We sell radio-controlled toys through general retailers and want a mini camera quadcopter drone for first-time indoor pilots. It will be sold ready to fly, with our existing handset and charging lead.

1. Volume is 200,000 a year. Factory cost should be no more than US$15 with battery, without handset and lead.
2. To suit the shelf box, it must stay within 225 × 225 mm with the propellers turning, and within 80 mm in height.
3. Take-off mass is 72 g, battery included.
4. One charge gives 0.16 h in the air, just under ten minutes, at a mean draw of 12 W.
5. The supply is 3.7 V nominal. The battery is charged off the craft by our lead (4.2 V, 0.5 A).
6. A child or parent changes the battery without tools. It must not connect if put in the wrong way up, and must be protected against a short circuit.
7. The craft obeys our 2.4 GHz handset, holds its height by itself, and notices walls on all four sides.
8. It sends live pictures to a phone by WiFi, from one view ahead and one straight down. The user sets the forward view anywhere from level to at least 40° down, and it stays there in flight.
9. It is for indoor use. Falls of 1 m onto a hard floor are normal, and it should fly again afterwards.
10. It can be seen from below in a dim room.
11. It accepts clip-on propeller guards, which we'll sell separately.

**Design reasoning**

**What 72 g and ten minutes leave**

At 12 W for 0.16 h the craft uses 1.9 Wh. A 600 mAh cell holds 0.6 × 3.7 = 2.2 Wh, enough for 0.185 h. It weighs 15 g, and four small motors add 10.8 g, so over a third of the mass is gone before there is any body. My tally of all pieces is about 83 g, and I size the lift for that.

- Each rotor lifts 0.083 × 9.81 / 4 = 0.204 N in hover.
- A 1 m fall brings 0.083 × 9.81 × 1 = 0.8 J.
- I take 10 N for a thumb pressing on the camera's nose.

**Large, slow propellers or small, fast ones**

Ideal hover power falls as the propeller grows. Rotors on a 119 mm square with 81.2 mm propellers sweep 200.2 mm, which leaves about 12 mm a side in the box.

| Drive | Result |
|---|---|
| Brushed motor, 55 mm propeller, direct | Ideal power is 81.2/55 = 1.48 times as high; flight falls to about 0.13 h |
| Brushed motor, 81 mm propeller, direct | Needs about 1.6 mN m; the motor gives 0.45 lasting |
| Brushless motor, direct | Works, but four motors and controllers strain the US$15 aim |
| Brushed motor, 4.45:1 gears, 81 mm propeller | Chosen |

At 0.204 N the air moves at √(0.204 / (2 × 1.2 × 0.00518)) = 4.05 m/s, so the ideal power is 0.83 W. With an assumed rotor efficiency of 55 % that is 1.5 W. At an estimated 8,900 rpm it takes 1.6 mN m.

Through the gears, the 7 × 16 mm coreless motor gives 0.45 × 4.45 × 0.9 = 1.8 mN m lasting and 0.7 × 4.45 × 0.9 = 2.8 mN m peak. A plain 4:1 would give 1.6 mN m lasting and leave hover no margin at 83 g; 4.45:1 leaves about 12 % on average, but only 6 % at the rear. At its peak the motor turns at 50,000 rpm and the propeller at 11,200 rpm, so full thrust is about (11,200/8,900)² = 1.6 times the weight. At 72 g hover would need 1.4 mN m.

**Holding a 9 mm gear centre in a light arm**

An 11-tooth pinion and a 49-tooth wheel, module 0.3, need 9 mm between shafts. Bearings moulded into two thin shells would let the centre wander with every joint. One ABS holder a rotor carries both the motor and the bushes, and the shells only clamp its ears.

Two sintered bronze bushes stand 21 mm apart, middle to middle. Ball bearings would cost more, and the journal runs at only π × 1.46 mm × 11,200/min = 0.86 m/s. Lift pulls the wheel's hub up against the lower bush, with 0.4 mm of end play.

The shaft's tail ends flush with the pod's foot. An anvil can therefore back it while the propeller is pressed on, and the bushes and shell are spared that force. Diagonal rotors turn alike, so propellers and motors come in two hands.

**A body that takes falls**

A stiff one-piece frame with a loose canopy would need a separate cover over each gear pod. Two X-shaped shells with 0.8 mm walls close the arms into tubes and cover leads, gears and boards. Polypropylene is light and bends before it breaks. Twelve screws join the shells from below. Two sockets and an arc slot in each pod take a guard.

**Seeing walls on four sides**

Four emitter and receiver pairs would work. One receiver in the middle is cheaper: the four emitters are pulsed in turn, so the controller knows which side answered. The emitters look out between the propellers. The receiver stands in an infrared-passing knob on the dome, and a sleeve shades it from direct light.

**A camera that stays where it is put**

A servo adds mass and cost for a setting made by hand. Instead, an O-ring on each trunnion is squeezed from 1 to 0.75 mm. At an estimated 8 N each, friction of 0.3 and 2.5 mm radius, the two hold 12 N mm. A 2 g camera with its weight 5 mm from the pivot needs 0.1 N mm.

Stops in the cheeks allow 45°. The 10 N thumb acts 19 mm ahead of the belly's front wall, which makes 190 N mm, so gussets back the lower screw lugs. Whether the belly's 0.8 mm wall behind them bears it is still to be worked out. The second camera looks through the belly's floor.

**A battery that goes in one way**

A door underneath needs a hinge and loose leads. A pack that slides in from the rear needs neither. Its latch arms are part of its tray, and two leaf contacts press on pads at its nose. One front corner is cut away; an upturned pack meets a rib 5.6 mm short of home, before the contacts. A protection board in the pack cuts off a short circuit.

**Materials and processes at 200,000 a year**

| Pieces | Material | Process | What it asks of the shape |
|---|---|---|---|
| Shells, belly, skids, propellers, battery tray and lid | PP | Injection moulding | Thin walls, draft |
| Motor holders, dome, camera housing and bracket, switch cap | ABS | Injection moulding | Draft; in the holder, one core forms motor bore and lower bush seat |
| Pinion; wheel | Acetal; PA6 | Injection moulding | Backlash for the nylon's swelling |
| Knob; light lenses | PC; PS | Injection moulding | Gates on hidden flanges |
| Rotor shaft | 23MnB4 steel | Cold heading, then grinding | Collar and thin tip formed from wire |
| Bay contacts | Phosphor bronze | Stamping, gold plating | Constant strip width, open bends |
| Foam pads | Foam | Die cutting | Flat outline |
| Eight circuit boards of five kinds | FR4 | Etching, placing, reflow | Flat outline |

Motors, bushes, cell, camera modules, O-rings, sensors, switch and plugs are bought. All 28 screws are one size, 1.4 × 5 mm.

**Leads and the jammed propeller**

Each arm carries two motor leads and two light leads to separate plugs on the flight board. A stalled motor could draw up to 4.2 V / 0.55 Ω = 7.6 A through a 2.5 A plug. The controller therefore reads a shunt for each motor and stops all four. The head lead has a loop, so its plug can be reached while the upper shell is lifted. The front camera's flex bends inside the housing.

**Assembly and service**

1. Build the drives, the camera and the belly with its video board on the bench.
2. Put lenses, light boards and drives in the lower shell; screw the belly under it.
3. Screw down the flight board and plug in all leads but the head's.
4. Fit the obstacle board and dome to the upper shell; plug in the head lead, then close and screw the shells.
5. Press on the propellers, push in the skids and slide in the battery.

For repair, the propellers pull off. The skids must come out too, because their legs stand in the driver's way at four screws. That is the price of mounting them on the arms.

**Check against the brief**

- Cost: not costed; a priced parts list must be set against the US$15 before release. Brushed motors, plain bushes, a single receiver and one screw size serve it.
- Size: met, 119 + 81.2 = 200.2 mm each way against 225, and 41 + 29 = 70 mm high against 80.
- Mass: missed, about 83 g by tally against 72 g. Before release, 11 g must come out of the pieces other than cell and motors without costing strength in a fall; otherwise the buyer must allow more mass. The motors' lasting torque isn't yet shown to be enough for 83 g at the rear.
- Flight time and 12 W: to be tested. The cell gives 0.185 h at 12 W, but the extra mass eats into that. Above 2.22 / 0.16 = 13.9 W the time is missed, and the craft needs lighter pieces or a larger cell.
- Supply: met, one 3.7 V cell. Charging out of the craft, on the pack's own pads: to be tested with the lead.
- Battery change: met, two latches and no tools. Wrong way up: met as drawn, since the key stops the pack 5.6 mm short of home. It is the only guard against reversed poles, so the push it withstands is to be tested. Short-circuit cut-off: to be tested.
- Handset link, height hold and wall sensing: to be tested.
- Pictures: WiFi link to be tested. Tilt range met, 45° against 40°; hold in flight to be tested.
- 1 m falls: to be tested.
- Seen from below: four lights under the arms, to be tested.
- Guards: sockets provided; fit to be tested, as the guard isn't designed yet.

One more weak spot remains. The centre of mass lies an estimated 3 mm behind the middle, so the rear rotors carry about 3/59.5 = 5 % more than the average. In hover they need 1.6 × 1.05 = 1.7 mN m of the lasting 1.8, which leaves only about 6 %. That is too little on an assumed efficiency, so it stays open. At 72 g they would need 1.4 × 1.05 = 1.5 mN m; if the mass stays, the drive needs a higher ratio or stronger motors. Ballast in the nose would add mass. The model doesn't yet have the cure for the mass: it still has the 83 g of pieces.

design.py (build123d, millimetres) builds the pieces and their assembly, and ends with product, the parts list, where each made piece names the folder of its shop programs. Its other words: bodies: what moves as one, the first standing still; joins: how the copies of a body hold; joints: a tree, each at 0 in the pose drawn; after: joints that move first; holds_by: the pair that keeps a setting, or hand, or load; flexible: thin and springy; stops: copies that meet at the end of a range; couples: gears, screws, belts and cables; cables: drawn only; order: each copy with the way it comes from, and how far; show: about six seconds of the product at work; comes_out: pulls right out; bends: pressed aside as the other moves; limbs: a latch, tab or flap that bends as part of its piece; yearly: how many are made in a year; spec: the ratings, loads, sizes and flows of such a product; drives: what moves each axis; balances: it walks, flies, swims or balances. Part 1 of 2:

FILE: design.py
"""Mini camera quadcopter: X shell, four geared rotors, obstacle head, tilting camera, slide-in battery."""

import math
from functools import cache
from itertools import pairwise

from build123d import *


# Heights run from the seam of the two shells. Along an arm, u runs outward from the centre and v across.
SEAM = 41  # above the floor
WALL = 0.8  # polypropylene
HARD_WALL, DOME_WALL = 1.1, 0.9  # ABS
DRAFT = 1
FINE_DRAFT = 0.5  # ribs, bosses and bores
ARMS = {"front right": 45, "front left": 135, "rear left": 225, "rear right": 315}
ROTOR_SQUARE = 119
ROTOR_U = ROTOR_SQUARE / math.sqrt(2)

# Thread-forming screw 1.4 x 5 and its bosses
SCREW_D, SCREW_L, SCREW_HEAD_D, SCREW_HEAD_H = 1.4, 5, 2.7, 1.16
PILOT_D, CLEAR_D, BOSS_D, WELL_D, TIP_ROOM = 1.1, 1.6, 3, 3.1, 0.6

# One row a section of half an arm, from the waist to the tip of the pod
#    rim u, v, spine u | shoulder height, width | top, mound half width, rise | lower shell depth, lean
SKIN_ROWS = [
    (17.7, 17.7, 0, 4, 3, 8.6, 15, 0.8, 6, 1.2),
    (19.5, 15.9, 4, 4, 3, 8.6, 13, 0.8, 6, 1.2),
    (22.5, 14.2, 12, 4.2, 3, 8.6, 9, 0.9, 6, 1.2),
    (26, 12.8, 20, 4.4, 3.1, 8.5, 6.5, 1.1, 6, 1.2),
    (31, 11.1, 27.5, 4.5, 3.2, 7.8, 5, 1, 6, 1.3),
    (36.5, 9.8, 34.5, 4.4, 3.2, 7, 4, 0.8, 6, 1.6),
    (42, 8.6, 41, 4.2, 3.1, 6.2, 3.2, 0.6, 5.4, 1.7),
    (47.5, 7.7, 47, 3.9, 3, 5.4, 2.7, 0.5, 4.7, 1.4),
    (53, 6.9, 53, 3.7, 2.9, 4.9, 2.4, 0.4, 4.6, 1.2),
    (57.5, 6.6, 57.5, 3.6, 2.8, 4.7, 2.2, 0.3, 4.6, 1.2),
    (61.5, 7.1, 61.5, 3.5, 2.8, 4.6, 2.8, 0.3, 5.2, 1.6),
    (64, 8.2, 64, 3.4, 2.6, 6.6, 4.6, 2.8, 9, 3),
    (68, 10, 68, 3.3, 2.3, 7.7, 6.8, 4, 16.2, 4.1),
    (73, 12.2, 73, 3.4, 2, 7.9, 9.3, 4.1, 16.2, 4.4),
    (77, 13.3, 76, 3.6, 1.7, 7.9, 11, 4, 16.2, 4),
    (81.5, 13.6, 78, 3.6, 1.6, 7.9, 11.9, 4, 16.2, 3.4),
    (86, 12.1, 79, 3.6, 1.6, 7.9, 11.8, 4, 16.2, 2.4),
    (89.8, 9.2, 79.8, 3.6, 1.6, 7.9, 11.4, 4, 16.2, 1.3),
    (92.2, 5.6, 80.3, 3.6, 1.6, 7.9, 11, 4, 16.2, 0.6),
    (93.2, 2.4, 80.6, 3.6, 1.6, 7.9, 10.7, 4, 16.2, 0.3),
    (93.2, 0, 80.8, 3.6, 1.6, 7.9, 10.3, 4, 16.2, 0.3),
]
UNDERSIDE, POD_BOTTOM = -SKIN_ROWS[0][8], -SKIN_ROWS[-1][8]
SPINE_W, SPINE_H, SPINE = 2.8, 1.3, [(23, 8.7), (30, 8), (37, 7.2), (44, 6.3), (51, 5.6), (58, 5.3), (62, 5.6), (66, 6.4)]  # u, z of its crest
GILLS, GILL_V, GILL_ANGLE, GILL_W = (41.2, 46.2, 51.2), 3.3, 50, 1.8
GILL_DEPTHS = [(97, -0.15), (83, 0.25), (67, 0.3), (52, 0.3), (37, 0.3), (24, 0.25), (10, -0.15)]  # angle above the seam, depth
COLLAR_U, COLLAR_BOW, COLLAR_W, COLLAR_PROUD = 56.9, 1.1, 2, 0.3
CAP_U, CAP_R, CAP_TOP, CAP_EDGE = 80.5, 7.1, 11.5, 1
SOCKET_AT, SOCKET_ANGLE, SOCKET_SIZE = (75.4, 7.9), 28, (4.2, 2.7)  # for the guards
SOCKET_RIM_W, SOCKET_RIM_H = 0.5, 0.3
POD_FOOT_D, POD_FOOT_H, ANVIL_D = 9, 0.4, 2.4
HOOK_R, HOOK_ANGLE, HOOK_W = 10, 20, 1
POD_SCREW, ROOT_SCREW_U, WELL_SEAT, REGISTER = (79.6, 9.6), 40, -1.3, 0.6

# Rotor drive: coreless motor 716, one spur stage, plain bushes
MODULE, PINION_TEETH, GEAR_TEETH, SHIFT, BACKLASH = 0.3, 11, 49, 0.3, 0.1  # the nylon wheel swells into 0.04 of the backlash
RATIO = GEAR_TEETH / PINION_TEETH
MOTOR_U = ROTOR_U - MODULE * (PINION_TEETH + GEAR_TEETH) / 2
MOTOR_D, MOTOR_L, MOTOR_SHAFT_D, MOTOR_SHAFT_L, MOTOR_FACE = 7, 16, 1, 3.5, -11
MOTOR_FLAT, PINION_Z = 0.3, MOTOR_FACE - MOTOR_SHAFT_L + 0.1  # the shaft's flat, from its axis, drives the pinion
PINION_W, GEAR_W, GEAR_HUB_D, GEAR_HUB_L = 3, 2, 3.4, 2.9
BUSH_BORE, BUSH_D, BUSH_L, TOWER_TOP = 1.5, 3, 2, 12
HOLDER_WALL, EAR_T = 0.9, 0.9
SLEEVE_D, SLEEVE_END = MOTOR_D + 0.3 + 2 * HOLDER_WALL, -7  # the can's last 4 mm stand free in the air
LEAD_SLOT_W, LEAD_NOTCH, AIR_WAY, AIR_WAY_ANGLE = 3.2, (4.4, 1.4), (5, 6), 50
GRIP, RUN, SLIP = 0.04, 0.04, 0.2  # press fits, running fits of metal, slip fits of mouldings
END_PLAY = 0.4  # of the rotor
SHAFT_D, SHAFT_TIP_D, SHAFT_TIP_L, SHAFT_HEAD_D, SHAFT_HEAD_H = BUSH_BORE - RUN, 1.2, 5, 2.5, 0.5
GEAR_SEAT_D, GEAR_SEAT_L = 1.6, GEAR_HUB_L - 0.4  # as the wire is drawn, so that grinding spares its knurl
GEAR_Z = MOTOR_FACE - END_PLAY / 2 - GEAR_HUB_L
SHAFT_TAIL = GEAR_Z - POD_BOTTOM + POD_FOOT_H  # flush with the pod's foot, so that an anvil or a table's edge backs the shaft while a propeller is pressed on
TIP_FLAT, TIP_FLAT_L = 0.4, 4.4  # from the axis, and its length; it drives the propeller
VENT_R, VENT_ANGLE, VENT_W = 4.5, 27, 1.9
OUTLET_SIZE, OUTLETS = (5, 1.2), [(MOTOR_U - 1.2, v) for v in (-5.2, -3, 3, 5.2)]  # the motor's air leaves through the pod's floor

# Propeller: radius, chord in plan, pitch angle and thickness
BLADE = [(2, 4.8, 32, 1.7), (6, 8, 30, 1.3), (10, 10.1, 27, 1.1), (15, 11.7, 23, 1), (20, 12.5, 20, 1), (25, 12.7, 17, 0.9),
         (30, 12.1, 15, 0.9), (34, 10.8, 13, 0.9), (37, 8.7, 12, 0.9), (39, 6.1, 11, 0.9), (40.1, 3.7, 11, 0.9), (40.6, 1.6, 11, 0.9)]
BLADE_Z, CAMBER = 4.2, 0.05
FOIL = [(0, 0.7), (0.07, 1), (0.35, 1.05), (0.72, 1.05), (0.9, 0.95)]  # control points: share of the chord from the nose, and of the thickness
TRAILING_EDGE = 0.3
HUB_D, HUB_H, HUB_STEP = 6.2, 7, 1.5
HUB_GRIP_L, HUB_PLAY = 1.6, 0.06  # only the top of the bore grips: about 30 N on and off, against 0.4 N of lift
PROP_Z = TOWER_TOP + END_PLAY / 2
SHAFT_L = PROP_Z + HUB_STEP + SHAFT_TIP_L - GEAR_Z

# Obstacle head
SEAT, DOME_R, DOME_LEDGE, SKIRT_H, DOME_H, KNOB_TOP = 9, 21.6, 0.7, 4.8, 16, 29
BAND_W, BAND_R, BAND_PROUD = 7.8, 10.1, 0.5
LUG_U, LUG_D, LUG_H, LUG_CROWN_D = 33 / math.sqrt(2), 6.2, 6, 3.4
KNOB_D, KNOB_FLANGE_Z, KNOB_BEVEL = 8.6, 14.4, 0.5
SEAT_HOLE_R, HEAD_BOARD_D, HEAD_PEG_R, HEAD_PEG_D = 17.5, 30, 12.6, 2
SHADE_BORE, KNOB_FLAT = KNOB_D + 1.6, KNOB_D / 2 + 0.2  # the bore passes the knob's flange, whose flat sinks its gate
EMITTER_R, EMITTER_LEG_R, EMITTER_Z, EYE_W = 15.2, 12.6, 2.1, 3.8
RECEIVER_D, RECEIVER_H, RECEIVER_TOP, LEG_PITCH = 5, 6, KNOB_TOP - 1.5, 2.54

# Boards and plugs
BOARD_T = 0.8
FLIGHT_SIZE, FLIGHT_CORNER, FLIGHT_HOLE, FLIGHT_Z = 33, 3.5, 12.9, 0.2
BAROMETER_AT, BAROMETER_SIZE, FOAM_SIZE = (-5, 6), (2.5, 2, 0.95), (4.5, 4.5, 2.5)
PLUG_PITCH, SOCKET_L, SOCKET_H = 1.25, 5.5, 3.5  # Molex PicoBlade
POWER_SOCKET = (7.7, 8, 2)  # Molex Pico-Lock, 2.0 pitch
MOTOR_SOCKET, MOTOR_PITCH, MOTOR_SOCKET_IN = (4.5, 4.2, 1.4), 1.2, 0.3  # Molex Pico-EZmate, plugged from above
MOTOR_SOCKET_V, LIGHT_SOCKET_V, POWER_SOCKET_V, VIDEO_SOCKET_V, HEAD_SOCKET_V = 8.2, 2.9, 4.9, -4.4, -5.6
ARM_SIDES = {"front right": -1, "front left": 1, "rear left": -1, "rear right": 1}
VIDEO_SIZE, VIDEO_Y, VIDEO_Z, VIDEO_HOLES = (33, 19), 20.6, -11.2, [(-13.6, 6.6), (13.6, -6.6)]
LIGHT_U, LIGHT_SIZE, LIGHT_Z, LENS_SIZE, LENS_DEEP, LENS_FLANGE = 50.5, (11, 5.4), -2.3, (8.6, 4.2), 2.4, 0.9
LEAD_HOLE, LEAD_HOLE_D = (11.2, 17), 8.6  # passes the plugs
WIFI_PAD, AERIAL_HOLE_D = (-14.9, 1.5), 2.2
SWITCH_AT, SWITCH_SIZE, SWITCH_KNOB, SWITCH_TRAVEL, SWITCH_PLATE = (11.6, 22.6), (3.6, 8, 2.4), 1.4, 1.6, (4.2, 8)

# Belly, camera and skids
BELLY_W, BELLY_REAR, NOSE, BELLY_BOTTOM = 37.6, -31, 31.3, -17.6
BELLY_FLOOR = BELLY_BOTTOM + WALL
BELLY_END = Plane((0, BELLY_REAR, UNDERSIDE), z_dir=Vector(0, 1, 0).rotate(Axis.X, 3))  # raked, so that the mould's halves can shut there
BELLY_EAR, BULKHEAD_Y, BULKHEAD_T, BRACKET_REAR = (21.2, 13), 8.2, 1.2, 23
PIVOT_Y, PIVOT_Z, TILT = 39.7, UNDERSIDE - HARD_WALL, 45
CHEEK_IN, CHEEK_OUT, CHEEK_R, CHEEK_END_R, CHEEK_EDGE = 10.9, 16.2, 5.2, 3, 1.5
CHEEK_SCREW, CHEEK_LUG_W, CHEEK_LUG_H = (13.1, 32.9), 4.4, 2.5
GUSSET, GUSSET_X = (4.5, 4.8), 1.1  # under each lower lug: reach and depth, and offset from its middle
TRUNNION_D, CHEEK_BEARING, STOP_R, STOP_X = 4, 0.9, 3.8, (12.2, 13.4)
RING_CORD, FRICTION_R, FRICTION_X = 1, 3.2, 14.95  # an O-ring on each trunnion lies between its flange and the cheek's end wall
FRICTION_GAP = 0.75 * RING_CORD  # each ring presses with about 8 N; the two hold 12 N mm
FLANGE_X = FRICTION_X - FRICTION_GAP
# Camera sections: distance from the pivot, width, height, chamfer; each half is creased at its second section
CAMERA_FRONT = [(0, 21.2, 13, 3), (6.5, 20.9, 12.7, 2.9), (10.5, 16.8, 10.4, 2.4)]
CAMERA_BACK = [(0, 21.2, 13, 3), (3.7, 21, 12.7, 3), (5.3, 20.2, 10.9, 2.7), (6.7, 18.7, 8.3, 2.2), (7.7, 16, 5.4, 1.6)]
CAMERA_SLIT, CAMERA_SLIT_Z = (13, 1), 3.6
CAMERA_PEG_X, PEG_D, FLEX_W, FLEX_WINDOW = 6, 1.5, 13, (1.3, 1.4)  # the window starts so far under and behind the pivot
MODULE_SIZE, MODULE_BASE, BARREL_D, BARREL_L, LENS_D, LENS_L, DOWN_CAMERA_Y = 8, 2.2, 7, 1.6, 5, 0.8, 15.6
MODULE_POCKET, MODULE_BACK = MODULE_SIZE + SLIP, BARREL_L + MODULE_BASE
SKID_U, SKID_X, SKID_D, SKID_FOOT_Y, SKID_BEND = 33, 30.7, 3, 31, 7
SKID_PEG_D, SKID_RING_D, SKID_TOP, SKID_SEAT, SKID_KNEE, SKID_ROOT_D = 2.8, 3, -1, UNDERSIDE - 0.4, UNDERSIDE - 3, 4.4

# Battery pack
PACK_W, PACK_REAR, PACK_FRONT, PACK_TOP, PACK_H = 35.4, -57.4, 5.5, UNDERSIDE - 0.4, 9.5
PACK_WALL, PACK_FLOOR, LID_T = 0.9, 0.7, 0.7
PACK_BOTTOM, TRAY_H = PACK_TOP - PACK_H, PACK_H - LID_T
SLIT, SLIT_W, STRIP_H = (-54.5, -41), 0.7, 0.3
LATCH_END, LATCH_T, LATCH_GAP, LATCH_SWING = -23.7, 2.4, 2, 2.8  # an arm takes 2.5 N a mm at its barb, which catches by 1 mm
BARB_Y, BARB_H, BARB_PROUD = -27, 2.6, 1.3
CELL_SIZE, CELL_FRONT = (25, 40, 7.5), 1.5  # LiPo 752540, with 0.6 to swell in
CELL_REAR, CELL_ROOM_X = CELL_FRONT - CELL_SIZE[1], CELL_SIZE[0] / 2 + SLIP
CELL_PAD, CELL_PAD_GAP = (18, 7, 2), 1.4  # the foam presses the cell against its front stop
GUARD_BOARD, POLE_X = (27, 7.9), 5
KEY_X, KEY_L = GUARD_BOARD[0] / 2 + 0.1 + PACK_WALL, 6  # one front corner is cut away; an upturned pack butts the bay's key this far short of home
NOSE_TAPER, NOSE_CHAMFER = (1.2, 2.5), (0.4, 0.6)  # lead-ins at the sides and underneath: across, along
RAIL_X, RAIL_RAMP = 12, 20
CONTACT_T, CONTACT_W, CONTACT_R, CONTACT_TOP = 0.2, 4, 0.4, UNDERSIDE - 0.3
CONTACT_EYE, CONTACT_EYE_D = 1.5, 0.8
CONTACT_PINCH = 1  # degrees by which the tail springs against the bulkhead's back
CONTACT_LEAN, CONTACT_FREE = 18, 11  # the leaf leans toward the pack, and so many degrees further with the pack out
CONTACT_LEGS = (5, BULKHEAD_T + CONTACT_T, 9.4, 1.2, 1, 5.6, 1.2)
CONTACT_BENDS = (90 + CONTACT_PINCH, 90, -90, -90, CONTACT_LEAN, -60)


# ---------------------------------------------------------------- features

def slope(angle):
    return math.tan(math.radians(angle))


def both(x, y):
    return [(x, y), (x, -y)]


def pair(x, y):
    return [(x, y), (-x, y)]


def pin(d, tip, root, mode=Mode.ADD, draft=FINE_DRAFT):
    """A round boss or cored hole along z, d across at its tip and growing toward its root."""
    radii = (d / 2, d / 2 + abs(root - tip) * slope(draft))
    with Locations((0, 0, (tip + root) / 2)):
        if draft:
            Cone(*(radii if tip < root else radii[::-1]), abs(root - tip), mode=mode)
        else:
            Cylinder(d / 2, abs(root - tip), mode=mode)


def pad(length, width, root, tip, mode=Mode.ADD, corner=0.0, at=((0, 0),), angle=0, draft=FINE_DRAFT):
    """Ribs, pads or pockets along z, length x width at their root and shrinking toward their tip."""
    with BuildSketch(Plane.XY.offset(root)) as outline:
        with Locations(*at):
            if corner:
                RectangleRounded(length, width, corner, rotation=angle)
            else:
                Rectangle(length, width, rotation=angle)
    for face in outline.faces():
        face = Plane.XY.offset(root) * face
        extrude(face if tip > root else -face, abs(tip - root), taper=draft, mode=mode)


def draw_down(faces, top, bottom):
    """Outlines drawn on z = 0, set at top and extruded down to bottom with draft."""
    for face in faces:
        face = face.translate((0, 0, top))
        extrude(face if face.normal_at().Z < 0 else -face, top - bottom, taper=FINE_DRAFT)


def lathe(points, axis=Axis.Z, plane=Plane.XZ, mode=Mode.ADD):
    """A round body from its half section."""
    with BuildSketch(plane) as section:
        Polygon(*points, align=None)
    revolve(section.sketch, axis, mode=mode)


def arc_slot(centre, radius, middle, half, width, root, tip, mode=Mode.SUBTRACT):
    with BuildSketch(Plane.XY.offset(root)) as slot:
        with BuildLine(mode=Mode.PRIVATE) as path:
            CenterArc(centre, radius, middle - half, 2 * half)
        SlotArc(path.wire(), width)
    extrude(slot.sketch, tip - root, dir=(0, 0, 1), mode=mode)


# ---------------------------------------------------------------- shells

def eased(points):
    """A control polygon with its corners cut."""
    out = [points[0]]
    for before, here, after in zip(points, points[1:], points[2:]):
        out += [(before + here) / 2, (before + here * 6 + after) / 8]
    return [*out, (points[-2] + points[-1]) / 2, points[-1]]


def skin_section(row, side):
    """Control points of one section, from the rim to the spine."""
    u, v, spine, high, wide, top, mound, rise, deep, lean = row
    span = math.hypot(u - spine, v)
    foot, ledge = span - mound, top - rise
    if side > 0:
        points = [(0, 0), (0.06, 0.35 * high), (0.2 * wide, 0.85 * high), (0.7 * wide, high + 0.15 * (ledge - high)), (foot - 0.3, ledge - 0.05),
                  (foot + 0.1 * mound, ledge + 0.3 * rise), (foot + 0.3 * mound, ledge + 0.75 * rise), (foot + 0.65 * mound, top), (span, top)]
    else:
        points = [(0, 0), (0.1, -0.25 * deep), (0.55 * lean, -0.62 * deep), (lean, 0.9 - deep), (lean + 0.9, -deep), (lean + 2.2, -deep),
                  ((lean + 2.2 + span) / 2, -deep), (span, -deep)]
    return eased([Vector(u + (spine - u) * s / span, v * (1 - s / span), z) for s, z in points])


@cache
def skin(side, inset=0.0):
    """One arm's quarter of the upper (1) or lower (-1) shell as a solid, inset from the outside."""
    net = list(zip(*(eased(line) for line in zip(*(skin_section(row, side) for row in SKIN_ROWS)))))
    last, top, sections = len(net) - 1, len(net[0]) - 1, []
    for i, row in enumerate(net):
        poles = []
        for j, point in enumerate(row):
            along = Vector(1, -1, 0) if i == 0 else Vector(0, -1, 0) if i == last else net[i + 1][j] - net[i - 1][j]
            across = Vector(0, 0, side) if j == 0 else Vector(0, -1, 0) if j == top else row[j + 1] - row[j - 1]
            inward = Vector(0, 0, -1) if j == top and i in (0, last) else along.cross(across).normalized()
            poles.append(point + inward * side * inset)
        sections.append(Wire([Edge.make_bspline(poles, [0] * 3 + list(range(top - 1)) + [top - 2] * 3, 3)]))
    flank = Shell.make_loft(sections).face()
    rim = min(flank.edges(), key=lambda e: abs(e.center().Z))
    waist = min(flank.edges(), key=lambda e: abs(e.center().X - e.center().Y))
    centre, (crown, corner) = Vector(), sorted((waist @ 0, waist @ 1), key=lambda p: p.X)
    spoke = Edge.make_line(centre, corner)
    mitre = Face(Wire([waist, Edge.make_line(crown, centre), spoke]))
    seam = Face(Wire([rim, spoke, rim.mirror(Plane.XZ), spoke.mirror(Plane.XZ)]))
    return Solid(Shell([flank, mitre, flank.mirror(Plane.XZ), mitre.mirror(Plane.XZ), seam]))


def on_skin(side, start, way, lift):
    """The point where a ray from the seam plane leaves the skin, lifted off it."""
    point, normal = skin(side).find_intersection_points(Axis(start, way))[-1]
    return point + normal * lift


def spine():
    """The round rib along the top of an arm."""
    with BuildPart() as rib:
        for u, z in SPINE:
            with BuildSketch(Plane.YZ.offset(u)):
                with BuildLine():
                    arch = Bezier((-SPINE_W / 2, z - SPINE_H), (-SPINE_W / 4, z + SPINE_H / 3), (SPINE_W / 4, z + SPINE_H / 3), (SPINE_W / 2, z - SPINE_H))
                    Line(arch @ 1, arch @ 0)
                make_face()
        loft()
    return rib.part


def four_arms(quarter):
    """A quarter set on the front right diagonal and mirrored into the other three."""
    first = quarter.rotate(Axis.Z, 45).mirror(Plane.YZ)
    second = first.mirror(Plane.XZ)
    return [first, second, first.mirror(Plane.YZ), second.mirror(Plane.YZ)]


def collar(side):
    """The low ridge round the neck of an arm."""
    across, sections = Vector(COLLAR_W / 2, 0, 0), []
    for angle in range(6, 180, 12):
        way = Vector(0, 1, 0).rotate(Axis.X, side * angle)
        crest, foot = (on_skin(side, (COLLAR_U - COLLAR_BOW * way.Y ** 2, 0, side * 0.1), way, lift) for lift in (COLLAR_PROUD, -COLLAR_PROUD))
        sections.append([crest, foot + across, foot - across])
    first, last = ([p - Vector(0, 0, side * 1.3) for p in end] for end in (sections[0], sections[-1]))
    with BuildPart() as band:
        loft([Face(Wire.make_polygon(corners)) for corners in (first, *sections, last)])
        split(bisect_by=Plane.XY, keep=Keep.TOP if side > 0 else Keep.BOTTOM)
    return band.part


def gill(u):
    """A V-groove that starts beside the spine and runs down the flank."""
    across = Vector(0, GILL_W / 2, 0).rotate(Axis.Z, GILL_ANGLE)
    with BuildPart() as groove:
        sections = []
        for rise, deep in GILL_DEPTHS:
            way = Vector(1, 0, 0).rotate(Axis.Y, -rise).rotate(Axis.Z, GILL_ANGLE)
            root, mouth = (on_skin(1, (u, GILL_V, 0.1), way, lift) for lift in (-deep, 0.7 - deep))
            sections.append(Face(Wire.make_polygon([root, mouth + across, mouth - across])))
        loft(sections)
    return groove.part


@cache
def upper_arm():
    gills = [gill(u) for u in GILLS]
    with BuildPart() as room:
        add(skin(1, WALL))
        with Locations(*both(*POD_SCREW)):
            pin(BOSS_D, EAR_T, SEAT, Mode.SUBTRACT)
        with Locations((ROOT_SCREW_U, 0)):
            pin(BOSS_D, 0, SEAT, Mode.SUBTRACT)
        pad(1, 4, SEAT, 0, Mode.SUBTRACT, at=[(LIGHT_U + 2, 0)])
    sockets = [([(SOCKET_AT[0], way * SOCKET_AT[1])], way * SOCKET_ANGLE) for way in (1, -1)]
    with BuildPart() as rims:
        for at, angle in sockets:
            pad(*(size + 2 * SOCKET_RIM_W + 0.3 for size in SOCKET_SIZE), 3, SEAT, corner=1.2, at=at, angle=angle, draft=3)
        add(skin(1).translate((0, 0, SOCKET_RIM_H)), mode=Mode.INTERSECT)
    with BuildPart() as arm:
        add(skin(1))
        add(rims.part)
        add(spine())
        add(collar(1))
        add(gills + [groove.mirror(Plane.XZ) for groove in gills], mode=Mode.SUBTRACT)
        add(room.part, mode=Mode.SUBTRACT)
        with Locations((ROOT_SCREW_U, 0)):  # spigot into the lower shell
            pin(BOSS_D - 0.2, -REGISTER, 0.5, draft=3)
            pin(PILOT_D, 5.6, -1, Mode.SUBTRACT, 0)
        pad(0.8, 3.8, 0.5, LIGHT_Z + BOARD_T + SLIP, at=[(LIGHT_U + 2, 0)])  # holds the light board down
        with Locations(*both(*POD_SCREW)):
            pin(PILOT_D, WELL_SEAT + SCREW_L + TIP_ROOM, 0, Mode.SUBTRACT, 0)
        with Locations((CAP_U, 0)):
            pin(2 * CAP_R, EAR_T, SEAT, Mode.SUBTRACT, 0)
        for at, angle in sockets:
            pad(*SOCKET_SIZE, SEAT, 3.5, Mode.SUBTRACT, 0.6, at, angle, 0)
        arc_slot((CAP_U, 0), HOOK_R, 0, HOOK_ANGLE, HOOK_W, 3, SEAT)
    return arm.part


def make_upper_shell():
    with BuildPart() as seat:
        pin(2 * DOME_R, SEAT, 3, draft=DRAFT)
        with PolarLocations(LUG_U, 4, 45):
            pin(LUG_D, SEAT, 5, draft=DRAFT)
        add(four_arms(skin(1, WALL / 2)), mode=Mode.SUBTRACT)
    with BuildPart() as shell:
        add(four_arms(upper_arm()))
        add(seat.part)
        pin(2 * (DOME_R - WALL), SEAT - WALL, 0, Mode.SUBTRACT, DRAFT)
        with BuildSketch(Plane.XY.offset(SEAT - 1)):  # open, but for four tongues under the obstacle board
            Circle(SEAT_HOLE_R)
            with PolarLocations(SEAT_HOLE_R, 4, 45):
                SlotCenterToCenter(2 * (SEAT_HOLE_R - HEAD_PEG_R), 4, mode=Mode.SUBTRACT)
        extrude(amount=2, mode=Mode.SUBTRACT)
        with PolarLocations(HEAD_PEG_R, 2, 45):
            pin(HEAD_PEG_D - SLIP, SEAT + 1.1, SEAT - 0.4, draft=0)
            pin(HEAD_PEG_D - 0.5, SEAT + 1.6, SEAT + 1.1, draft=15)
        with PolarLocations(LUG_U, 4, 45):
            pin(WELL_D, SEAT - WALL, 3, Mode.SUBTRACT)
            pin(CLEAR_D, SEAT + 1, 3, Mode.SUBTRACT, 0)
    return shell.part


def niches(wide, top):
    """Cuts the two flutes up the sides of a pod in which its screws are driven."""
    pad(wide + 0.3, wide + 8.3, POD_BOTTOM - 1, top, Mode.SUBTRACT, wide / 2 + 0.1, both(POD_SCREW[0], POD_SCREW[1] + 4))


@cache
def lower_arm():
    post_d, lens_seat = WELL_D + 2 * WALL, LIGHT_Z - LENS_FLANGE
    with BuildPart() as room:
        add(skin(-1, WALL))
        niches(post_d, 0)
        with Locations((ROOT_SCREW_U, 0)):
            pin(post_d, 0, UNDERSIDE, Mode.SUBTRACT)
        with Locations((SKID_U, 0)):
            pin(SKID_PEG_D + 2 * WALL, SKID_TOP, UNDERSIDE, Mode.SUBTRACT, DRAFT)
        pad(5, WALL + 0.1, POD_BOTTOM, MOTOR_FACE - SLIP, Mode.SUBTRACT, at=[(MOTOR_U - 5.1, 0)])  # keeps the motor from creeping out of its sleeve
        pad(LIGHT_SIZE[0] + 2, LIGHT_SIZE[1] + 1.8, UNDERSIDE, LIGHT_Z + BOARD_T - 0.2, Mode.SUBTRACT, 1.8, [(LIGHT_U, 0)])
    with BuildPart() as arm:
        add(skin(-1))
        add(collar(-1))
        add(room.part, mode=Mode.SUBTRACT)
        with Locations((CAP_U + 1, 0)):  # foot, dished inside under the shaft's head
            pin(POD_FOOT_D, POD_BOTTOM - POD_FOOT_H, POD_BOTTOM + WALL / 2, draft=30)
            pin(POD_FOOT_D - 0.8, POD_BOTTOM - POD_FOOT_H + WALL, POD_BOTTOM + 1.5 * WALL, Mode.SUBTRACT, 30)
        with Locations((ROTOR_U, 0)):  # way for the shaft's tail
            pin(ANVIL_D, POD_BOTTOM + 2, POD_BOTTOM - 1, Mode.SUBTRACT, 0)
        pad(*OUTLET_SIZE, POD_BOTTOM - 1, POD_BOTTOM + 2, Mode.SUBTRACT, 0.5, OUTLETS, draft=0)
        niches(WELL_D, WELL_SEAT)
        with Locations((ROOT_SCREW_U, 0)):
            pin(WELL_D, WELL_SEAT, UNDERSIDE - 1, Mode.SUBTRACT)
        with Locations((ROOT_SCREW_U, 0), *both(*POD_SCREW)):
            pin(BOSS_D + 0.1, -REGISTER, 1, Mode.SUBTRACT, 3)
            pin(CLEAR_D, 1, WELL_SEAT - 1, Mode.SUBTRACT, 0)
        with Locations((SKID_U, 0)):
            pin(SKID_PEG_D + 2.2, SKID_SEAT, UNDERSIDE + 0.5, draft=20)
            pin(SKID_PEG_D, SKID_TOP, SKID_SEAT - 1, Mode.SUBTRACT)
            pin(SKID_PEG_D, SKID_SEAT + 0.6, SKID_SEAT - 0.1, Mode.SUBTRACT, 25)
        pad(LIGHT_SIZE[0] + 0.2, LIGHT_SIZE[1] + 0.2, 0, lens_seat, Mode.SUBTRACT, 1.1, [(LIGHT_U, 0)], draft=0)
        pad(LENS_SIZE[0] + 0.1, LENS_SIZE[1] + 0.1, 0, UNDERSIDE, Mode.SUBTRACT, 1.6, [(LIGHT_U, 0)], draft=0)
    return arm.part


def make_lower_shell():
    floor = UNDERSIDE + WALL / 2
    with BuildPart() as shell:
        add(four_arms(lower_arm()))
        with PolarLocations(FLIGHT_HOLE * math.sqrt(2), 4):  # posts of the flight board
            pin(BOSS_D + 0.2, FLIGHT_Z, floor)
            pin(PILOT_D, FLIGHT_Z + BOARD_T - SCREW_L - TIP_ROOM, 1, Mode.SUBTRACT, 0)
        with GridLocations(2 * BELLY_EAR[0], 2 * BELLY_EAR[1], 2, 2):  # bosses for the belly
            pin(BOSS_D, UNDERSIDE + SCREW_L - 0.4, floor)
            pin(PILOT_D, 0, UNDERSIDE - 1, Mode.SUBTRACT, 0)
        with Locations(*pair(*LEAD_HOLE)):  # ways for the battery and video leads
            pin(LEAD_HOLE_D, floor + 1, UNDERSIDE - 1, Mode.SUBTRACT, 0)
        pad(28, 24, floor + 1, UNDERSIDE - 1, Mode.SUBTRACT, 4, [(0, -3.6)], draft=0)  # lightening window over the battery
    return shell.part


def make_light_lens():
    with BuildPart() as lens:
        pad(LIGHT_SIZE[0] - 1, LIGHT_SIZE[1], 0, -LENS_FLANGE, corner=1, draft=0)
        pad(*LENS_SIZE, -LENS_FLANGE, -LENS_FLANGE - LENS_DEEP, corner=1.6, draft=DRAFT)
        fillet(lens.edges().group_by(Axis.Z)[0], 0.9)
        pad(LENS_SIZE[0] - 1.8, LENS_SIZE[1] - 1.8, 0, -LENS_DEEP, Mode.SUBTRACT, 0.7, draft=DRAFT)
    return lens.part


def make_skid():
    top, knee, rail = SKID_U / math.sqrt(2), SKID_KNEE, SKID_D / 2 - SEAM
    neck, ring = (SKID_PEG_D + GRIP) / 2, SKID_RING_D / 2
    with BuildPart() as peg:  # its ring springs out above the socket
        lathe([(0, SKID_SEAT), (neck + (SKID_TOP - SKID_SEAT) * slope(FINE_DRAFT), SKID_SEAT), (neck, SKID_TOP + 0.1), (ring, SKID_TOP + 0.3),
               (ring, SKID_TOP + 0.5), (ring - 0.4, SKID_TOP + 1.3), (0, SKID_TOP + 1.3)])
    with BuildPart() as skid:
        with BuildLine() as path:
            FilletPolyline((top, top, knee), (SKID_X, SKID_FOOT_Y, rail), (SKID_X, -SKID_FOOT_Y, rail), (top, -top, knee), radius=SKID_BEND)
        with BuildSketch(path.wire() ^ 0):
            Circle(SKID_D / 2)
        sweep(path=path.wire())
        for way in (1, -1):  # the legs thicken toward their collars and pegs
            with Locations(Plane((top, way * top, knee), z_dir=(SKID_X - top, way * (SKID_FOOT_Y - top), rail - knee))):
                Cone(SKID_ROOT_D / 2, SKID_D / 2 - 0.05, 20, align=(Align.CENTER, Align.CENTER, Align.MIN))
        with Locations(*both(top, top)):
            pin(SKID_ROOT_D + 0.4, knee - 0.7, SKID_SEAT, draft=3)
            add(peg.part)
    return skid.part


# ---------------------------------------------------------------- rotor drive

def holder_openings():
    """The slot down the motor's sleeve, which lets the leads and their plug stay outside and clocks the motor, the notch over them, and two air ways.."""
    motor, land = MOTOR_U - CAP_U, MOTOR_FACE + MOTOR_L
    with BuildPart() as ways:
        slot = [(motor - SLEEVE_D / 2 + 0.5, 0)]
        pad(3, LEAD_SLOT_W - 2 * SLEEVE_END * slope(DRAFT), SLEEVE_END, 0, at=slot, draft=DRAFT)
        pad(2.8, LEAD_SLOT_W, 0, land, at=slot, draft=3)
        pad(3, LEAD_NOTCH[0], land - 0.2, land + LEAD_NOTCH[1], at=[(motor - 0.8, 0)], draft=5)
        for angle in (AIR_WAY_ANGLE, -AIR_WAY_ANGLE):
            pad(2.6, AIR_WAY[0], 0, AIR_WAY[1], at=[Vector(CAP_R - 0.6, 0).rotate(Axis.Z, angle)], angle=angle, draft=3)
    return ways.part


def make_motor_holder():
    """Stands on the middle of its cap. All but the cap is."""
    rotor, motor, ear = (ROTOR_U - CAP_U, 0), (MOTOR_U - CAP_U, 0), (POD_SCREW[0] - CAP_U, POD_SCREW[1])
    tower_d, ceiling = BUSH_D + 2 * HOLDER_WALL, CAP_TOP - HOLDER_WALL - 0.1
    land = MOTOR_FACE + MOTOR_L
    with BuildPart() as room:
        pin(2 * (CAP_R - HOLDER_WALL) - 0.4, ceiling, 0)
        chamfer(room.edges().group_by(Axis.Z)[-1], CAP_EDGE - 0.4)
        with Locations(motor):
            pin(SLEEVE_D, SLEEVE_END, ceiling, Mode.SUBTRACT, DRAFT)
        with Locations(rotor):
            pin(tower_d, MOTOR_FACE, ceiling, Mode.SUBTRACT, DRAFT)
        pad(3, 3.6, ceiling, 0, Mode.SUBTRACT, at=[(CAP_R - 1, 0)])
        pad(4, HOLDER_WALL + 0.3, ceiling, SLEEVE_END, Mode.SUBTRACT)
    with BuildPart() as bore:
        pin(2 * (CAP_R - HOLDER_WALL) - 0.4, ceiling, 0)
        chamfer(bore.edges().group_by(Axis.Z)[-1], CAP_EDGE - 0.4)
        with Locations(motor):
            pin(MOTOR_D - 0.3, ceiling, 0, Mode.INTERSECT)
    with BuildPart() as seat:  # three straight ribs, tuned in the tool, grip the motor
        pin(MOTOR_D + GRIP, land, SLEEVE_END)
        for angle in range(0, 360, 120):
            with BuildSketch(Plane.YZ.rotated((0, 0, angle)).offset(MOTOR_D / 2 - GRIP)):
                Polygon((-0.15, SLEEVE_END), (0.15, SLEEVE_END), (0.35, land), (-0.35, land), align=None)
            extrude(amount=0.5, mode=Mode.SUBTRACT)
        pin(MOTOR_D - 0.15, SLEEVE_END + 0.6, SLEEVE_END, draft=20)
    with BuildPart() as holder:
        pin(2 * CAP_R - 0.4, CAP_TOP, 0)
        chamfer(holder.edges().group_by(Axis.Z)[-1], CAP_EDGE)
        with BuildSketch():
            with Locations((ear[0], 0)):
                SlotCenterToCenter(2 * ear[1], BOSS_D + 0.6, rotation=90)
        extrude(amount=EAR_T)
        with Locations(motor):
            pin(SLEEVE_D, land, 0, draft=DRAFT)
            pin(SLEEVE_D, SLEEVE_END, 0, draft=DRAFT)
        with Locations(rotor):
            pin(tower_d, MOTOR_FACE, 0, draft=DRAFT)
            pin(tower_d - 0.6, TOWER_TOP, ceiling, draft=5)
        pad(3, HOLDER_WALL + 0.1, 0, SLEEVE_END)
        add(room.part, mode=Mode.SUBTRACT)
        add(bore.part, mode=Mode.SUBTRACT)
        with Locations(motor):
            add(seat.part, mode=Mode.SUBTRACT)
        add(holder_openings(), mode=Mode.SUBTRACT)
        with Locations(rotor):
            for end, way in ((TOWER_TOP, -1), (MOTOR_FACE, 1)):
                pin(BUSH_D - GRIP, end + way * BUSH_L, end, Mode.SUBTRACT, 0)
                pin(SHAFT_D + 0.8, 0, end, Mode.SUBTRACT)
        with Locations(*both(*ear)):
            pin(BOSS_D - 0.2, -REGISTER, 0, draft=3)
            pin(CLEAR_D, -1, 1, Mode.SUBTRACT, 0)
        with BuildSketch(Plane.XZ.rotated((0, 0, 180 - VENT_ANGLE))):  # vent
            with Locations((VENT_R, ceiling)):
                Rectangle(VENT_W, 2 * HOLDER_WALL + 0.6)
        revolve(axis=Axis.Z, revolution_arc=2 * VENT_ANGLE, mode=Mode.SUBTRACT)
    return holder.part


def teeth(count, shift):
    """Involute teeth of 20 degrees, one of them on +x."""
    pitch = MODULE * count / 2
    base, root, tip = pitch * math.cos(math.radians(20)), pitch - MODULE * (1.25 - shift), pitch + MODULE * (0.9 + shift)
    roll = lambda r: math.sqrt((r / base) ** 2 - 1) - math.acos(base / r)
    thick = MODULE * (math.pi / 2 + 2 * shift * slope(20)) - BACKLASH / 2
    spot = lambda r, way, k: Vector(r, 0).rotate(Axis.Z, 360 * k / count + way * math.degrees(thick / 2 / pitch + roll(pitch) - roll(max(r, base))))
    with BuildSketch() as wheel:
        with BuildLine():
            for k in range(count):
                for way in (-1, 1):
                    ThreePointArc(*(spot(r, way, k) for r in (root, pitch, tip)))
                Line(spot(tip, -1, k), spot(tip, 1, k))
                Line(spot(root, 1, k), spot(root, -1, k + 1))
        make_face()
    return wheel.sketch


def d_bore(d, flat, start, end):
    """A bore along z with a flat on its +x side."""
    with BuildSketch(Plane.XY.offset(start)) as section:
        Circle(d / 2)
        with Locations((flat + d / 2, 0)):
            Rectangle(d, d, mode=Mode.SUBTRACT)
    extrude(section.sketch, end - start, mode=Mode.SUBTRACT)


def make_pinion():
    with BuildPart() as pinion:
        extrude(teeth(PINION_TEETH, SHIFT), PINION_W, dir=(0, 0, 1))
        d_bore(MOTOR_SHAFT_D - GRIP, MOTOR_FLAT - GRIP / 2, 0, PINION_W)
        pin(2 * MOTOR_FLAT - 0.1, PINION_W - 0.4, PINION_W, Mode.SUBTRACT, 45)
    return pinion.part


def make_main_gear():
    rim = MODULE * GEAR_TEETH / 2 - 1.3
    with BuildPart() as gear:
        extrude(teeth(GEAR_TEETH, -SHIFT), GEAR_W, dir=(0, 0, 1))
        pin(2 * rim, (GEAR_W - WALL) / 2, 0, Mode.SUBTRACT, 5)
        pin(2 * rim, (GEAR_W + WALL) / 2, GEAR_W, Mode.SUBTRACT, 5)
        pin(GEAR_HUB_D, GEAR_HUB_L, 0, draft=0)
        with PolarLocations((rim + GEAR_HUB_D / 2) / 2, 6):
            pin(2.6, 0, GEAR_W, Mode.SUBTRACT, 0)
        pin(GEAR_SEAT_D - GRIP, 0, GEAR_HUB_L, Mode.SUBTRACT, 0)
        pin(GEAR_SEAT_D - GRIP, 0.3, 0, Mode.SUBTRACT, 30)
    return gear.part


def shaft_profile(ground=True):
    """Radius and height, from the tail to the tip; the gear sits on the collar at 0."""
    seat, tip, step = GEAR_SEAT_D / 2, SHAFT_TIP_D / 2, SHAFT_L - SHAFT_TIP_L
    journal = [(seat, GEAR_SEAT_L), (SHAFT_D / 2, GEAR_SEAT_L + 0.1), (SHAFT_D / 2, step - 0.3)] if ground else [(seat, step - 0.3)]
    return [(0, -SHAFT_TAIL), (seat - 0.2, -SHAFT_TAIL), (seat, 0.2 - SHAFT_TAIL), (seat, -SHAFT_HEAD_H),
            (SHAFT_HEAD_D / 2 - 0.2, -SHAFT_HEAD_H), (SHAFT_HEAD_D / 2, 0.2 - SHAFT_HEAD_H), (SHAFT_HEAD_D / 2, 0), (seat, 0),
            *journal, (tip, step), (tip, SHAFT_L - 0.3), (tip - 0.2, SHAFT_L), (0, SHAFT_L)]


def make_rotor_shaft():
    """Knurled above its collar for the gear, with a flat on its smooth tip for the propeller."""
    with BuildPart() as shaft:
        lathe(shaft_profile())
        pad(1, 2, SHAFT_L - TIP_FLAT_L, SHAFT_L, Mode.SUBTRACT, at=[(TIP_FLAT + 0.5, 0)], draft=0)
    return shaft.part


def make_bush():
    with BuildPart() as bush:
        Cylinder(BUSH_D / 2, BUSH_L, align=(Align.CENTER, Align.CENTER, Align.MIN))
        chamfer(bush.edges().filter_by(GeomType.CIRCLE), 0.15)
        Hole(BUSH_BORE / 2)
    return bush.part


def make_motor():
    with BuildPart() as motor:
        pin(MOTOR_D, 0, MOTOR_L, draft=0)
        chamfer(motor.edges().filter_by(GeomType.CIRCLE), 0.25)
        pin(MOTOR_SHAFT_D + RUN, MOTOR_L - 2, 0, Mode.SUBTRACT, 0)
    return motor.part


def make_motor_shaft():
    with BuildPart() as shaft:
        pin(MOTOR_SHAFT_D, -MOTOR_SHAFT_L, MOTOR_L - 2.1, draft=0)
        chamfer(shaft.edges().group_by(Axis.Z)[0], 0.15)
        pad(1, 1, -MOTOR_SHAFT_L, -0.2, Mode.SUBTRACT, at=[(MOTOR_FLAT + 0.5, 0)], draft=0)
    return shaft.part


def blade_line(row):
    """Trailing edge, crown control point and leading edge of a blade section's camber line."""
    r, chord, angle, _ = row
    drop = chord / 2 * slope(angle)
    return [Vector(r, -chord / 2, BLADE_Z - drop), Vector(r, 0, BLADE_Z + 2 * CAMBER * chord), Vector(r, chord / 2, BLADE_Z + drop)]


def aerofoil(row):
    """A cambered blade section: round at its nose, and tapered to a thin trailing edge."""
    trailing, crown, leading = blade_line(row)
    camber = lambda s: leading * (1 - s) ** 2 + crown * 2 * s * (1 - s) + trailing * s ** 2
    heights = [*((s, share * row[3]) for s, share in FOIL), (1, TRAILING_EDGE)]
    top, under = ([camber(s) + Vector(0, 0, way * high / 2) for s, high in heights] for way in (1, -1))
    poles = [*top[::-1], leading, *under]
    spans = len(poles) - 3
    outline = Edge.make_bspline(poles, [0] * 3 + list(range(spans + 1)) + [spans] * 3, 3)
    return Face(Wire([outline, Edge.make_line(under[-1], top[-1])]))


@cache
def make_propeller_ccw():
    tip_end = HUB_STEP + SHAFT_TIP_L
    with BuildPart() as blade:
        loft([aerofoil(row) for row in BLADE])
    with BuildPart() as propeller:
        pin(HUB_D, HUB_H, 0.5)
        fillet(propeller.edges().group_by(Axis.Z)[-1], 0.4)
        pin(BUSH_D - 0.2, 0, 0.5, draft=20)
        with PolarLocations(0, 2):
            add(blade.part)
        # The bore slides onto the flat, then grips, and stops on the shaft's shoulder
        guide, flat_start = (SHAFT_TIP_D + HUB_PLAY) / 2, tip_end - TIP_FLAT_L + SLIP
        lathe([(0, 0), (SHAFT_D / 2 + 0.2, 0), (SHAFT_D / 2 + 0.02, 0.3), (SHAFT_D / 2 + 0.02, HUB_STEP - 0.35), (guide, HUB_STEP - 0.07),
               (guide, flat_start), (0, flat_start)], mode=Mode.SUBTRACT)
        d_bore(2 * guide, TIP_FLAT + HUB_PLAY / 2, flat_start, tip_end - HUB_GRIP_L)
        d_bore(SHAFT_TIP_D - GRIP, TIP_FLAT - GRIP / 2, tip_end - HUB_GRIP_L, tip_end)
        pin(SHAFT_TIP_D, tip_end, HUB_H, Mode.SUBTRACT, 0)
    return propeller.part


def make_propeller_cw():
    """The other hand, which two rotors need to cancel the torque."""
    with BuildPart() as propeller:
        add(make_propeller_ccw())
        mirror(about=Plane.XZ, mode=Mode.REPLACE)
    return propeller.part


# ---------------------------------------------------------------- obstacle head

def cupola(foot_r, skirt, spring_r, height):
    """A skirt, a ledge and a spherical crown."""
    ball = (spring_r ** 2 + (height - skirt) ** 2) / (2 * (height - skirt))
    with BuildPart() as body:
        with BuildSketch(Plane.XZ):
            with BuildLine():
                Polyline((0, height), (0, 0), (foot_r, 0), (foot_r - skirt * slope(DRAFT), skirt), (spring_r, skirt))
                RadiusArc((spring_r, skirt), (0, height), -ball)
            make_face()
        revolve(axis=Axis.Z)
    return body.part


def eyes():
    """The four notches that the emitters look through.."""
    high = BOARD_T + EMITTER_Z
    with BuildPart() as notches:
        for angle in range(0, 360, 90):
            with BuildSketch(Plane.YZ.rotated((0, 0, angle)).offset(DOME_R - 3)):
                with BuildLine():
                    Polyline((-EYE_W / 2, high), (-EYE_W / 2 - 0.2, 0), (EYE_W / 2 + 0.2, 0), (EYE_W / 2, high))
                    SagittaArc((-EYE_W / 2, high), (EYE_W / 2, high), EYE_W / 2 - 0.1)
                make_face()
            extrude(amount=4)
    return notches.part


def make_dome():
    spring = DOME_R - DOME_LEDGE
    ball = (spring ** 2 + (DOME_H - SKIRT_H) ** 2) / (2 * (DOME_H - SKIRT_H))
    centre, half = DOME_H - ball, BAND_W / 2
    with BuildPart() as band:  # two bevelled hoops and a bevelled disc
        foot, crest = math.sqrt(ball ** 2 - half ** 2) - 0.4, ball + 1.1
        hoop = [(-half - 0.7, 0), (half + 0.7, 0), (half + 0.7, foot), (half - 1, crest), (1 - half, crest), (-half - 0.7, foot)]
        for plane in (Plane.XZ, Plane.YZ):
            lathe([(x, centre + r) for x, r in hoop], Axis((0, 0, centre), plane.x_dir), plane)
        rim = centre + math.sqrt(ball ** 2 - BAND_R ** 2)
        lathe([(0, rim - 2), (BAND_R + 1.3, rim - 2), (BAND_R - 1.4, DOME_H + 1), (0, DOME_H + 1)])
        add(cupola(DOME_R + 0.2, SKIRT_H + 0.7, DOME_R - 0.2, DOME_H + BAND_PROUD), mode=Mode.INTERSECT)
    with BuildPart() as room:
        add(cupola(DOME_R - DOME_WALL, SKIRT_H - 0.8, spring - 0.8, DOME_H - DOME_WALL))
        with PolarLocations(LUG_U, 4, 45):
            pin(LUG_D - 1.4, 0, LUG_H, Mode.SUBTRACT)
        pin(SHADE_BORE + 2 * DOME_WALL + 0.3, BOARD_T, DOME_H, Mode.SUBTRACT)  # a sleeve shades the receiver from the emitters and holds the board down
    with BuildPart() as lug:
        pin(LUG_D - 0.2, LUG_H, 0, draft=DRAFT)
        fillet(lug.edges().group_by(Axis.Z)[-1], 1.1)
        pin(LUG_CROWN_D, LUG_H + 0.6, LUG_H, draft=3)
        fillet(lug.edges().group_by(Axis.Z)[-1], 0.45)
    with BuildPart() as dome:
        add(cupola(DOME_R, SKIRT_H, spring, DOME_H))
        add(band.part)
        with PolarLocations(LUG_U, 4, 45):
            add(lug.part)
        add(room.part, mode=Mode.SUBTRACT)
        pin(KNOB_D + SLIP, DOME_H + 1, 0, Mode.SUBTRACT, 0)
        pin(KNOB_D + SLIP, DOME_H - KNOB_BEVEL, DOME_H + 1, Mode.SUBTRACT, 45)
        pin(SHADE_BORE, KNOB_FLANGE_Z + 0.3, 0, Mode.SUBTRACT)
        add(eyes(), mode=Mode.SUBTRACT)
        with PolarLocations(LUG_U, 4, 45):
            pin(PILOT_D, SCREW_L - WALL + TIP_ROOM, 0, Mode.SUBTRACT, 0)
    return dome.part


def make_knob():
    """Stands on the top of its flange."""
    height = KNOB_TOP - SEAT - KNOB_FLANGE_Z - 0.3
    with BuildPart() as room:
        pin(KNOB_D - 2.1, height - 1, -1, draft=DRAFT)
        fillet(room.edges().group_by(Axis.Z)[-1], 2.2)
    with BuildPart() as knob:
        pin(KNOB_D, height, 0, draft=0)
        fillet(knob.edges().group_by(Axis.Z)[-1], 3.3)
        pin(KNOB_D + 1.4, -1, 0, draft=0)
        split(bisect_by=Plane.YZ.offset(KNOB_FLAT), keep=Keep.BOTTOM)
        add(room.part, mode=Mode.SUBTRACT)
    return knob.part


def make_emitter():
    """3 mm lamp lying along x, its legs bent down to the board."""
    with BuildPart() as lamp:
        with BuildSketch(Plane.XZ):
            with BuildLine():
                Polyline((5.2, EMITTER_Z), (0, EMITTER_Z), (0, EMITTER_Z + 1.9), (1, EMITTER_Z + 1.9), (1, EMITTER_Z + 1.5), (3.7, EMITTER_Z + 1.5))
                RadiusArc((3.7, EMITTER_Z + 1.5), (5.2, EMITTER_Z), 1.5)
            make_face()
        revolve(axis=Axis((0, 0, EMITTER_Z), (1, 0, 0)))
        leg = EMITTER_LEG_R - EMITTER_R
        pad(0.5, 0.5, 0, EMITTER_Z + 0.25, at=both(leg, LEG_PITCH / 2), draft=0)
        pad(-leg + 0.2, 0.5, EMITTER_Z - 0.25, EMITTER_Z + 0.25, at=both(leg / 2 + 0.1, LEG_PITCH / 2), draft=0)
    return lamp.part


def make_receiver():
    """Stands on its three legs, its round head up in the knob.."""
    top = RECEIVER_TOP - SEAT - BOARD_T
    with BuildPart() as receiver:
        pin(RECEIVER_D, top - RECEIVER_H, top, draft=0)
        fillet(receiver.edges().group_by(Axis.Z)[-1], RECEIVER_D / 2 - 0.2)
        pin(RECEIVER_D + 0.8, top - RECEIVER_H, top - RECEIVER_H + 1, draft=0)
        pad(0.5, 0.5, 0, top - RECEIVER_H, at=[(0, k * LEG_PITCH) for k in (-1, 0, 1)], draft=0)
    return receiver.part


# ---------------------------------------------------------------- belly and camera

def cheek_barrel(*section):
    """A round body about the pivot, from its half section in x and radius."""
    with BuildPart() as barrel:
        with BuildSketch(Plane.XY.offset(PIVOT_Z)):
            with Locations((0, PIVOT_Y)):
                Polygon(*section, align=None)
        revolve(axis=Axis((0, PIVOT_Y, PIVOT_Z), (1, 0, 0)))
    return barrel.part


def cheeks(side):
    """The upper (1) or lower (-1) halves of both cheeks, with their screw lugs."""
    reach = PIVOT_Y - CHEEK_R + 2 - NOSE
    with BuildPart() as halves:
        add(cheek_barrel((CHEEK_IN, 0), (CHEEK_OUT + 0.1, 0), (CHEEK_OUT, CHEEK_END_R), (CHEEK_OUT - CHEEK_EDGE, CHEEK_R), (CHEEK_IN + 0.2, CHEEK_R)))
        split(bisect_by=Plane.XY.offset(PIVOT_Z), keep=Keep.TOP if side > 0 else Keep.BOTTOM)
        wide, tip = (CHEEK_LUG_W, PIVOT_Z + CHEEK_LUG_H) if side > 0 else (BOSS_D + 0.2, PIVOT_Z - SCREW_L)
        pad(wide, reach, PIVOT_Z, tip, at=[(CHEEK_SCREW[0] + 0.1, NOSE - 0.4 + reach / 2)], draft=DRAFT)
        mirror(about=Plane.YZ)
    return halves.part


def cheek_rooms(bearing):
    """The hollows of both cheeks, and the trunnions' seats in inner walls of that thickness.."""
    start, radius = CHEEK_IN + bearing, CHEEK_R - HARD_WALL
    with BuildPart() as rooms:
        add(cheek_barrel((start, 0), (FRICTION_X + 0.05, 0), (FRICTION_X - 0.02, FRICTION_R), (FLANGE_X, radius), (start + 0.2, radius)))
        with Locations((CHEEK_IN + bearing / 2 + 0.2, PIVOT_Y, PIVOT_Z)):
            Cylinder((TRUNNION_D + SLIP) / 2, bearing + 0.6, rotation=(0, 90, 0))
        mirror(about=Plane.YZ)
    return rooms.part

def tilt_stops():
    """The block in the bottom of each lower cheek that the trunnion's sector meets at either end of the tilt.."""
    start, end, seat = CHEEK_IN + CHEEK_BEARING / 2, STOP_X[1] - SLIP, (TRUNNION_D + SLIP) / 2
    with BuildPart() as blocks:
        with BuildSketch(Plane.XZ.offset(-PIVOT_Y)):
            with Locations((start, PIVOT_Z - seat)):
                Rectangle(end - start, CHEEK_R - HARD_WALL / 2 - seat, align=(Align.MIN, Align.MAX))
        revolve(axis=Axis((0, PIVOT_Y, PIVOT_Z), (1, 0, 0)), revolution_arc=90 - TILT)
        mirror(about=Plane.YZ)
    return blocks.part


def gussets():
    """Two under each lower lug, down the belly's front wall.."""
    (reach, deep), root, wall = GUSSET, PIVOT_Z - SCREW_L, NOSE - WALL / 2
    with BuildPart() as ribs:
        pad(WALL, reach, root, root - deep, at=[(CHEEK_SCREW[0] + 0.1 + way * GUSSET_X, wall + reach / 2) for way in (1, -1)])
        split(bisect_by=Plane((0, wall + reach, root), z_dir=(0, -deep, reach)))
        mirror(about=Plane.YZ)
    return ribs.part


def make_camera_bracket():
    with BuildPart() as bracket:
        pad(BELLY_W, NOSE - BRACKET_REAR, PIVOT_Z, UNDERSIDE, at=[(0, (NOSE + BRACKET_REAR) / 2)], corner=0.8, draft=0)
        add(cheeks(1))
        add(cheek_rooms(HARD_WALL), mode=Mode.SUBTRACT)
        with Locations(*pair(*CHEEK_SCREW)):
            pin(SCREW_HEAD_D + 0.2, PIVOT_Z + HARD_WALL, PIVOT_Z + CHEEK_R, Mode.SUBTRACT, 0)
            pin(CLEAR_D, PIVOT_Z - 1, UNDERSIDE + 1, Mode.SUBTRACT, 0)
    return bracket.part


def belly_room():
    """The battery channel behind, the video compartment in front, and the notches in their walls.."""
    inner, bay_end, nose_start = BELLY_W - 2 * WALL, BULKHEAD_Y - BULKHEAD_T / 2, BULKHEAD_Y + BULKHEAD_T / 2
    with BuildPart() as room:
        pad(inner, bay_end - BELLY_REAR + 2, UNDERSIDE, BELLY_FLOOR, at=[(0, (bay_end + BELLY_REAR - 2) / 2)])
        pad(inner, NOSE - WALL - nose_start, UNDERSIDE, BELLY_FLOOR, corner=0.4, at=[(0, (NOSE - WALL + nose_start) / 2)])
        pad(BELLY_W + 4, 2 * (PIVOT_Y - BRACKET_REAR + 0.2), UNDERSIDE, PIVOT_Z, at=[(0, PIVOT_Y)], draft=3)  # step for the bracket
        pad(3, LATCH_END - BARB_Y + 1, UNDERSIDE, PACK_TOP - LID_T - BARB_H - 0.7, at=pair(BELLY_W / 2, (LATCH_END + BARB_Y) / 2 + 0.05), draft=3)
        pad(FLEX_W + 1.6, 3, UNDERSIDE, VIDEO_Z, at=[(0, NOSE)], draft=3)
        with BuildSketch(Plane.YZ) as saddle:  # for the contacts
            with Locations((BULKHEAD_Y, CONTACT_TOP - CONTACT_T)):
                Polygon((-1, 0.5), (-1, -0.7), (-0.3, 0), (0.3, 0), (1, -0.7), (1, 0.5), align=None)
        for way in (1, -1):
            extrude(saddle.sketch.moved(Pos(way * POLE_X)), CONTACT_W / 2 + 0.1, both=True)
        add(cheek_rooms(CHEEK_BEARING))
        add(tilt_stops(), mode=Mode.SUBTRACT)
        with Locations(*pair(*CHEEK_SCREW)):
            pin(PILOT_D, PIVOT_Z - SCREW_L, PIVOT_Z, draft=0)
    return room.part


def make_belly():
    """All but the cheeks is."""
    inner, bay_end, floor = BELLY_W - 2 * WALL, BULKHEAD_Y - BULKHEAD_T / 2, BELLY_FLOOR - WALL / 2
    with BuildPart() as belly:
        pad(BELLY_W, NOSE - BELLY_REAR, UNDERSIDE, BELLY_BOTTOM, corner=0.8, at=[(0, (NOSE + BELLY_REAR) / 2)])
        fillet(belly.edges().group_by(Axis.Z)[0], 0.6)
        pad(2 * BELLY_EAR[0] + 4, 4.2, UNDERSIDE, UNDERSIDE - WALL, corner=1.8, at=both(0, BELLY_EAR[1]), draft=0)
        add(cheeks(-1))
        add(gussets())
        add(belly_room(), mode=Mode.SUBTRACT)
        split(bisect_by=BELLY_END)
        # Battery channel: ramped rails, stops, the key that bars an upturned pack, and a window
        mouth, rail = BELLY_REAR + 0.7, PACK_BOTTOM - SLIP
        with BuildSketch(Plane.YZ) as runner:
            Polygon((mouth, floor), (BULKHEAD_Y, floor), (BULKHEAD_Y, rail), (mouth + (rail - BELLY_FLOOR) / slope(RAIL_RAMP), rail), (mouth, BELLY_FLOOR), align=None)
        for way in (1, -1):
            extrude(runner.sketch.moved(Pos(way * RAIL_X)), WALL / 2, both=True)
        pad(1, bay_end - PACK_FRONT + 0.5, floor, UNDERSIDE - 2, at=pair(RAIL_X, (bay_end + PACK_FRONT) / 2 + 0.25))
        key_end = PACK_FRONT - KEY_L + 0.4
        pad(1, BULKHEAD_Y - key_end, floor, UNDERSIDE - 0.6, at=[(KEY_X + 1.1, (BULKHEAD_Y + key_end) / 2)])
        pad(2 * RAIL_X - 3, 28, BELLY_FLOOR, BELLY_BOTTOM, Mode.SUBTRACT, 3, [(0, BELLY_REAR + 21)], draft=0)
        # Video compartment: posts, camera pocket with its lead-in, switch slot, vents and the aerial's hole
        for x, y in VIDEO_HOLES:
            with Locations((x, VIDEO_Y + y)):
                pin(BOSS_D, VIDEO_Z, floor)
                pin(PILOT_D, VIDEO_Z + BOARD_T - SCREW_L - TIP_ROOM, VIDEO_Z, Mode.SUBTRACT, 0)
            pad(3, 0.9, floor, VIDEO_Z, at=[(math.copysign(inner / 2 - 1.1, -x), VIDEO_Y + y * 1.25)])
        pocket, brim, middle = MODULE_POCKET + SLIP, BELLY_FLOOR + BARREL_L + 1.3, [(0, DOWN_CAMERA_Y)]
        pad(pocket + 2 * WALL, pocket + 2 * WALL, floor, brim, corner=0.8, at=middle)
        pad(pocket, pocket, brim, BELLY_FLOOR, Mode.SUBTRACT, at=middle, draft=0)
        pad(pocket + 0.8, pocket + 0.8, brim, brim - 1, Mode.SUBTRACT, at=middle, draft=25)
        with Locations((0, DOWN_CAMERA_Y)):
            pin(LENS_D + 0.8, BELLY_FLOOR, BELLY_BOTTOM, Mode.SUBTRACT, 0)
        with Locations((WIFI_PAD[0], VIDEO_Y + WIFI_PAD[1])):
            pin(AERIAL_HOLE_D, BELLY_FLOOR, BELLY_BOTTOM, Mode.SUBTRACT, 0)
        pad(3.1, 4 + SWITCH_TRAVEL, BELLY_FLOOR, BELLY_BOTTOM, Mode.SUBTRACT, 0.5, [SWITCH_AT], draft=0)
        pad(1.2, 9, BELLY_FLOOR, BELLY_BOTTOM, Mode.SUBTRACT, 0.5, [(-x, VIDEO_Y - 2) for x in (7, 9.3, 11.6)], draft=0)
        with GridLocations(2 * BELLY_EAR[0], 2 * BELLY_EAR[1], 2, 2):
            pin(CLEAR_D, UNDERSIDE, UNDERSIDE - WALL, Mode.SUBTRACT, 0)
    return belly.part


def camera_body(rows, wall=0.0):
    """A half of the housing along z, from its open side; with wall, the room in it. Its long edges are chamfered, and blend into its sides."""
    sections = []
    for k, (at, wide, high, edge) in enumerate(rows):
        with BuildSketch(Plane.XY.offset(at - wall * k / (len(rows) - 1))) as section:
            Rectangle(wide - 2 * wall, high - 2 * wall)
            chamfer(section.vertices(), edge - 0.6 * wall)
            fillet(section.vertices().sort_by(lambda corner: abs(corner.X))[-4:], 0.8 * edge - 0.6 * wall)
        sections.append(section.face().located(Pos(0, 0, at - wall * k / (len(rows) - 1))))
    with BuildPart() as body:
        loft(sections[:2])
        loft(sections[1:])
    return body.part
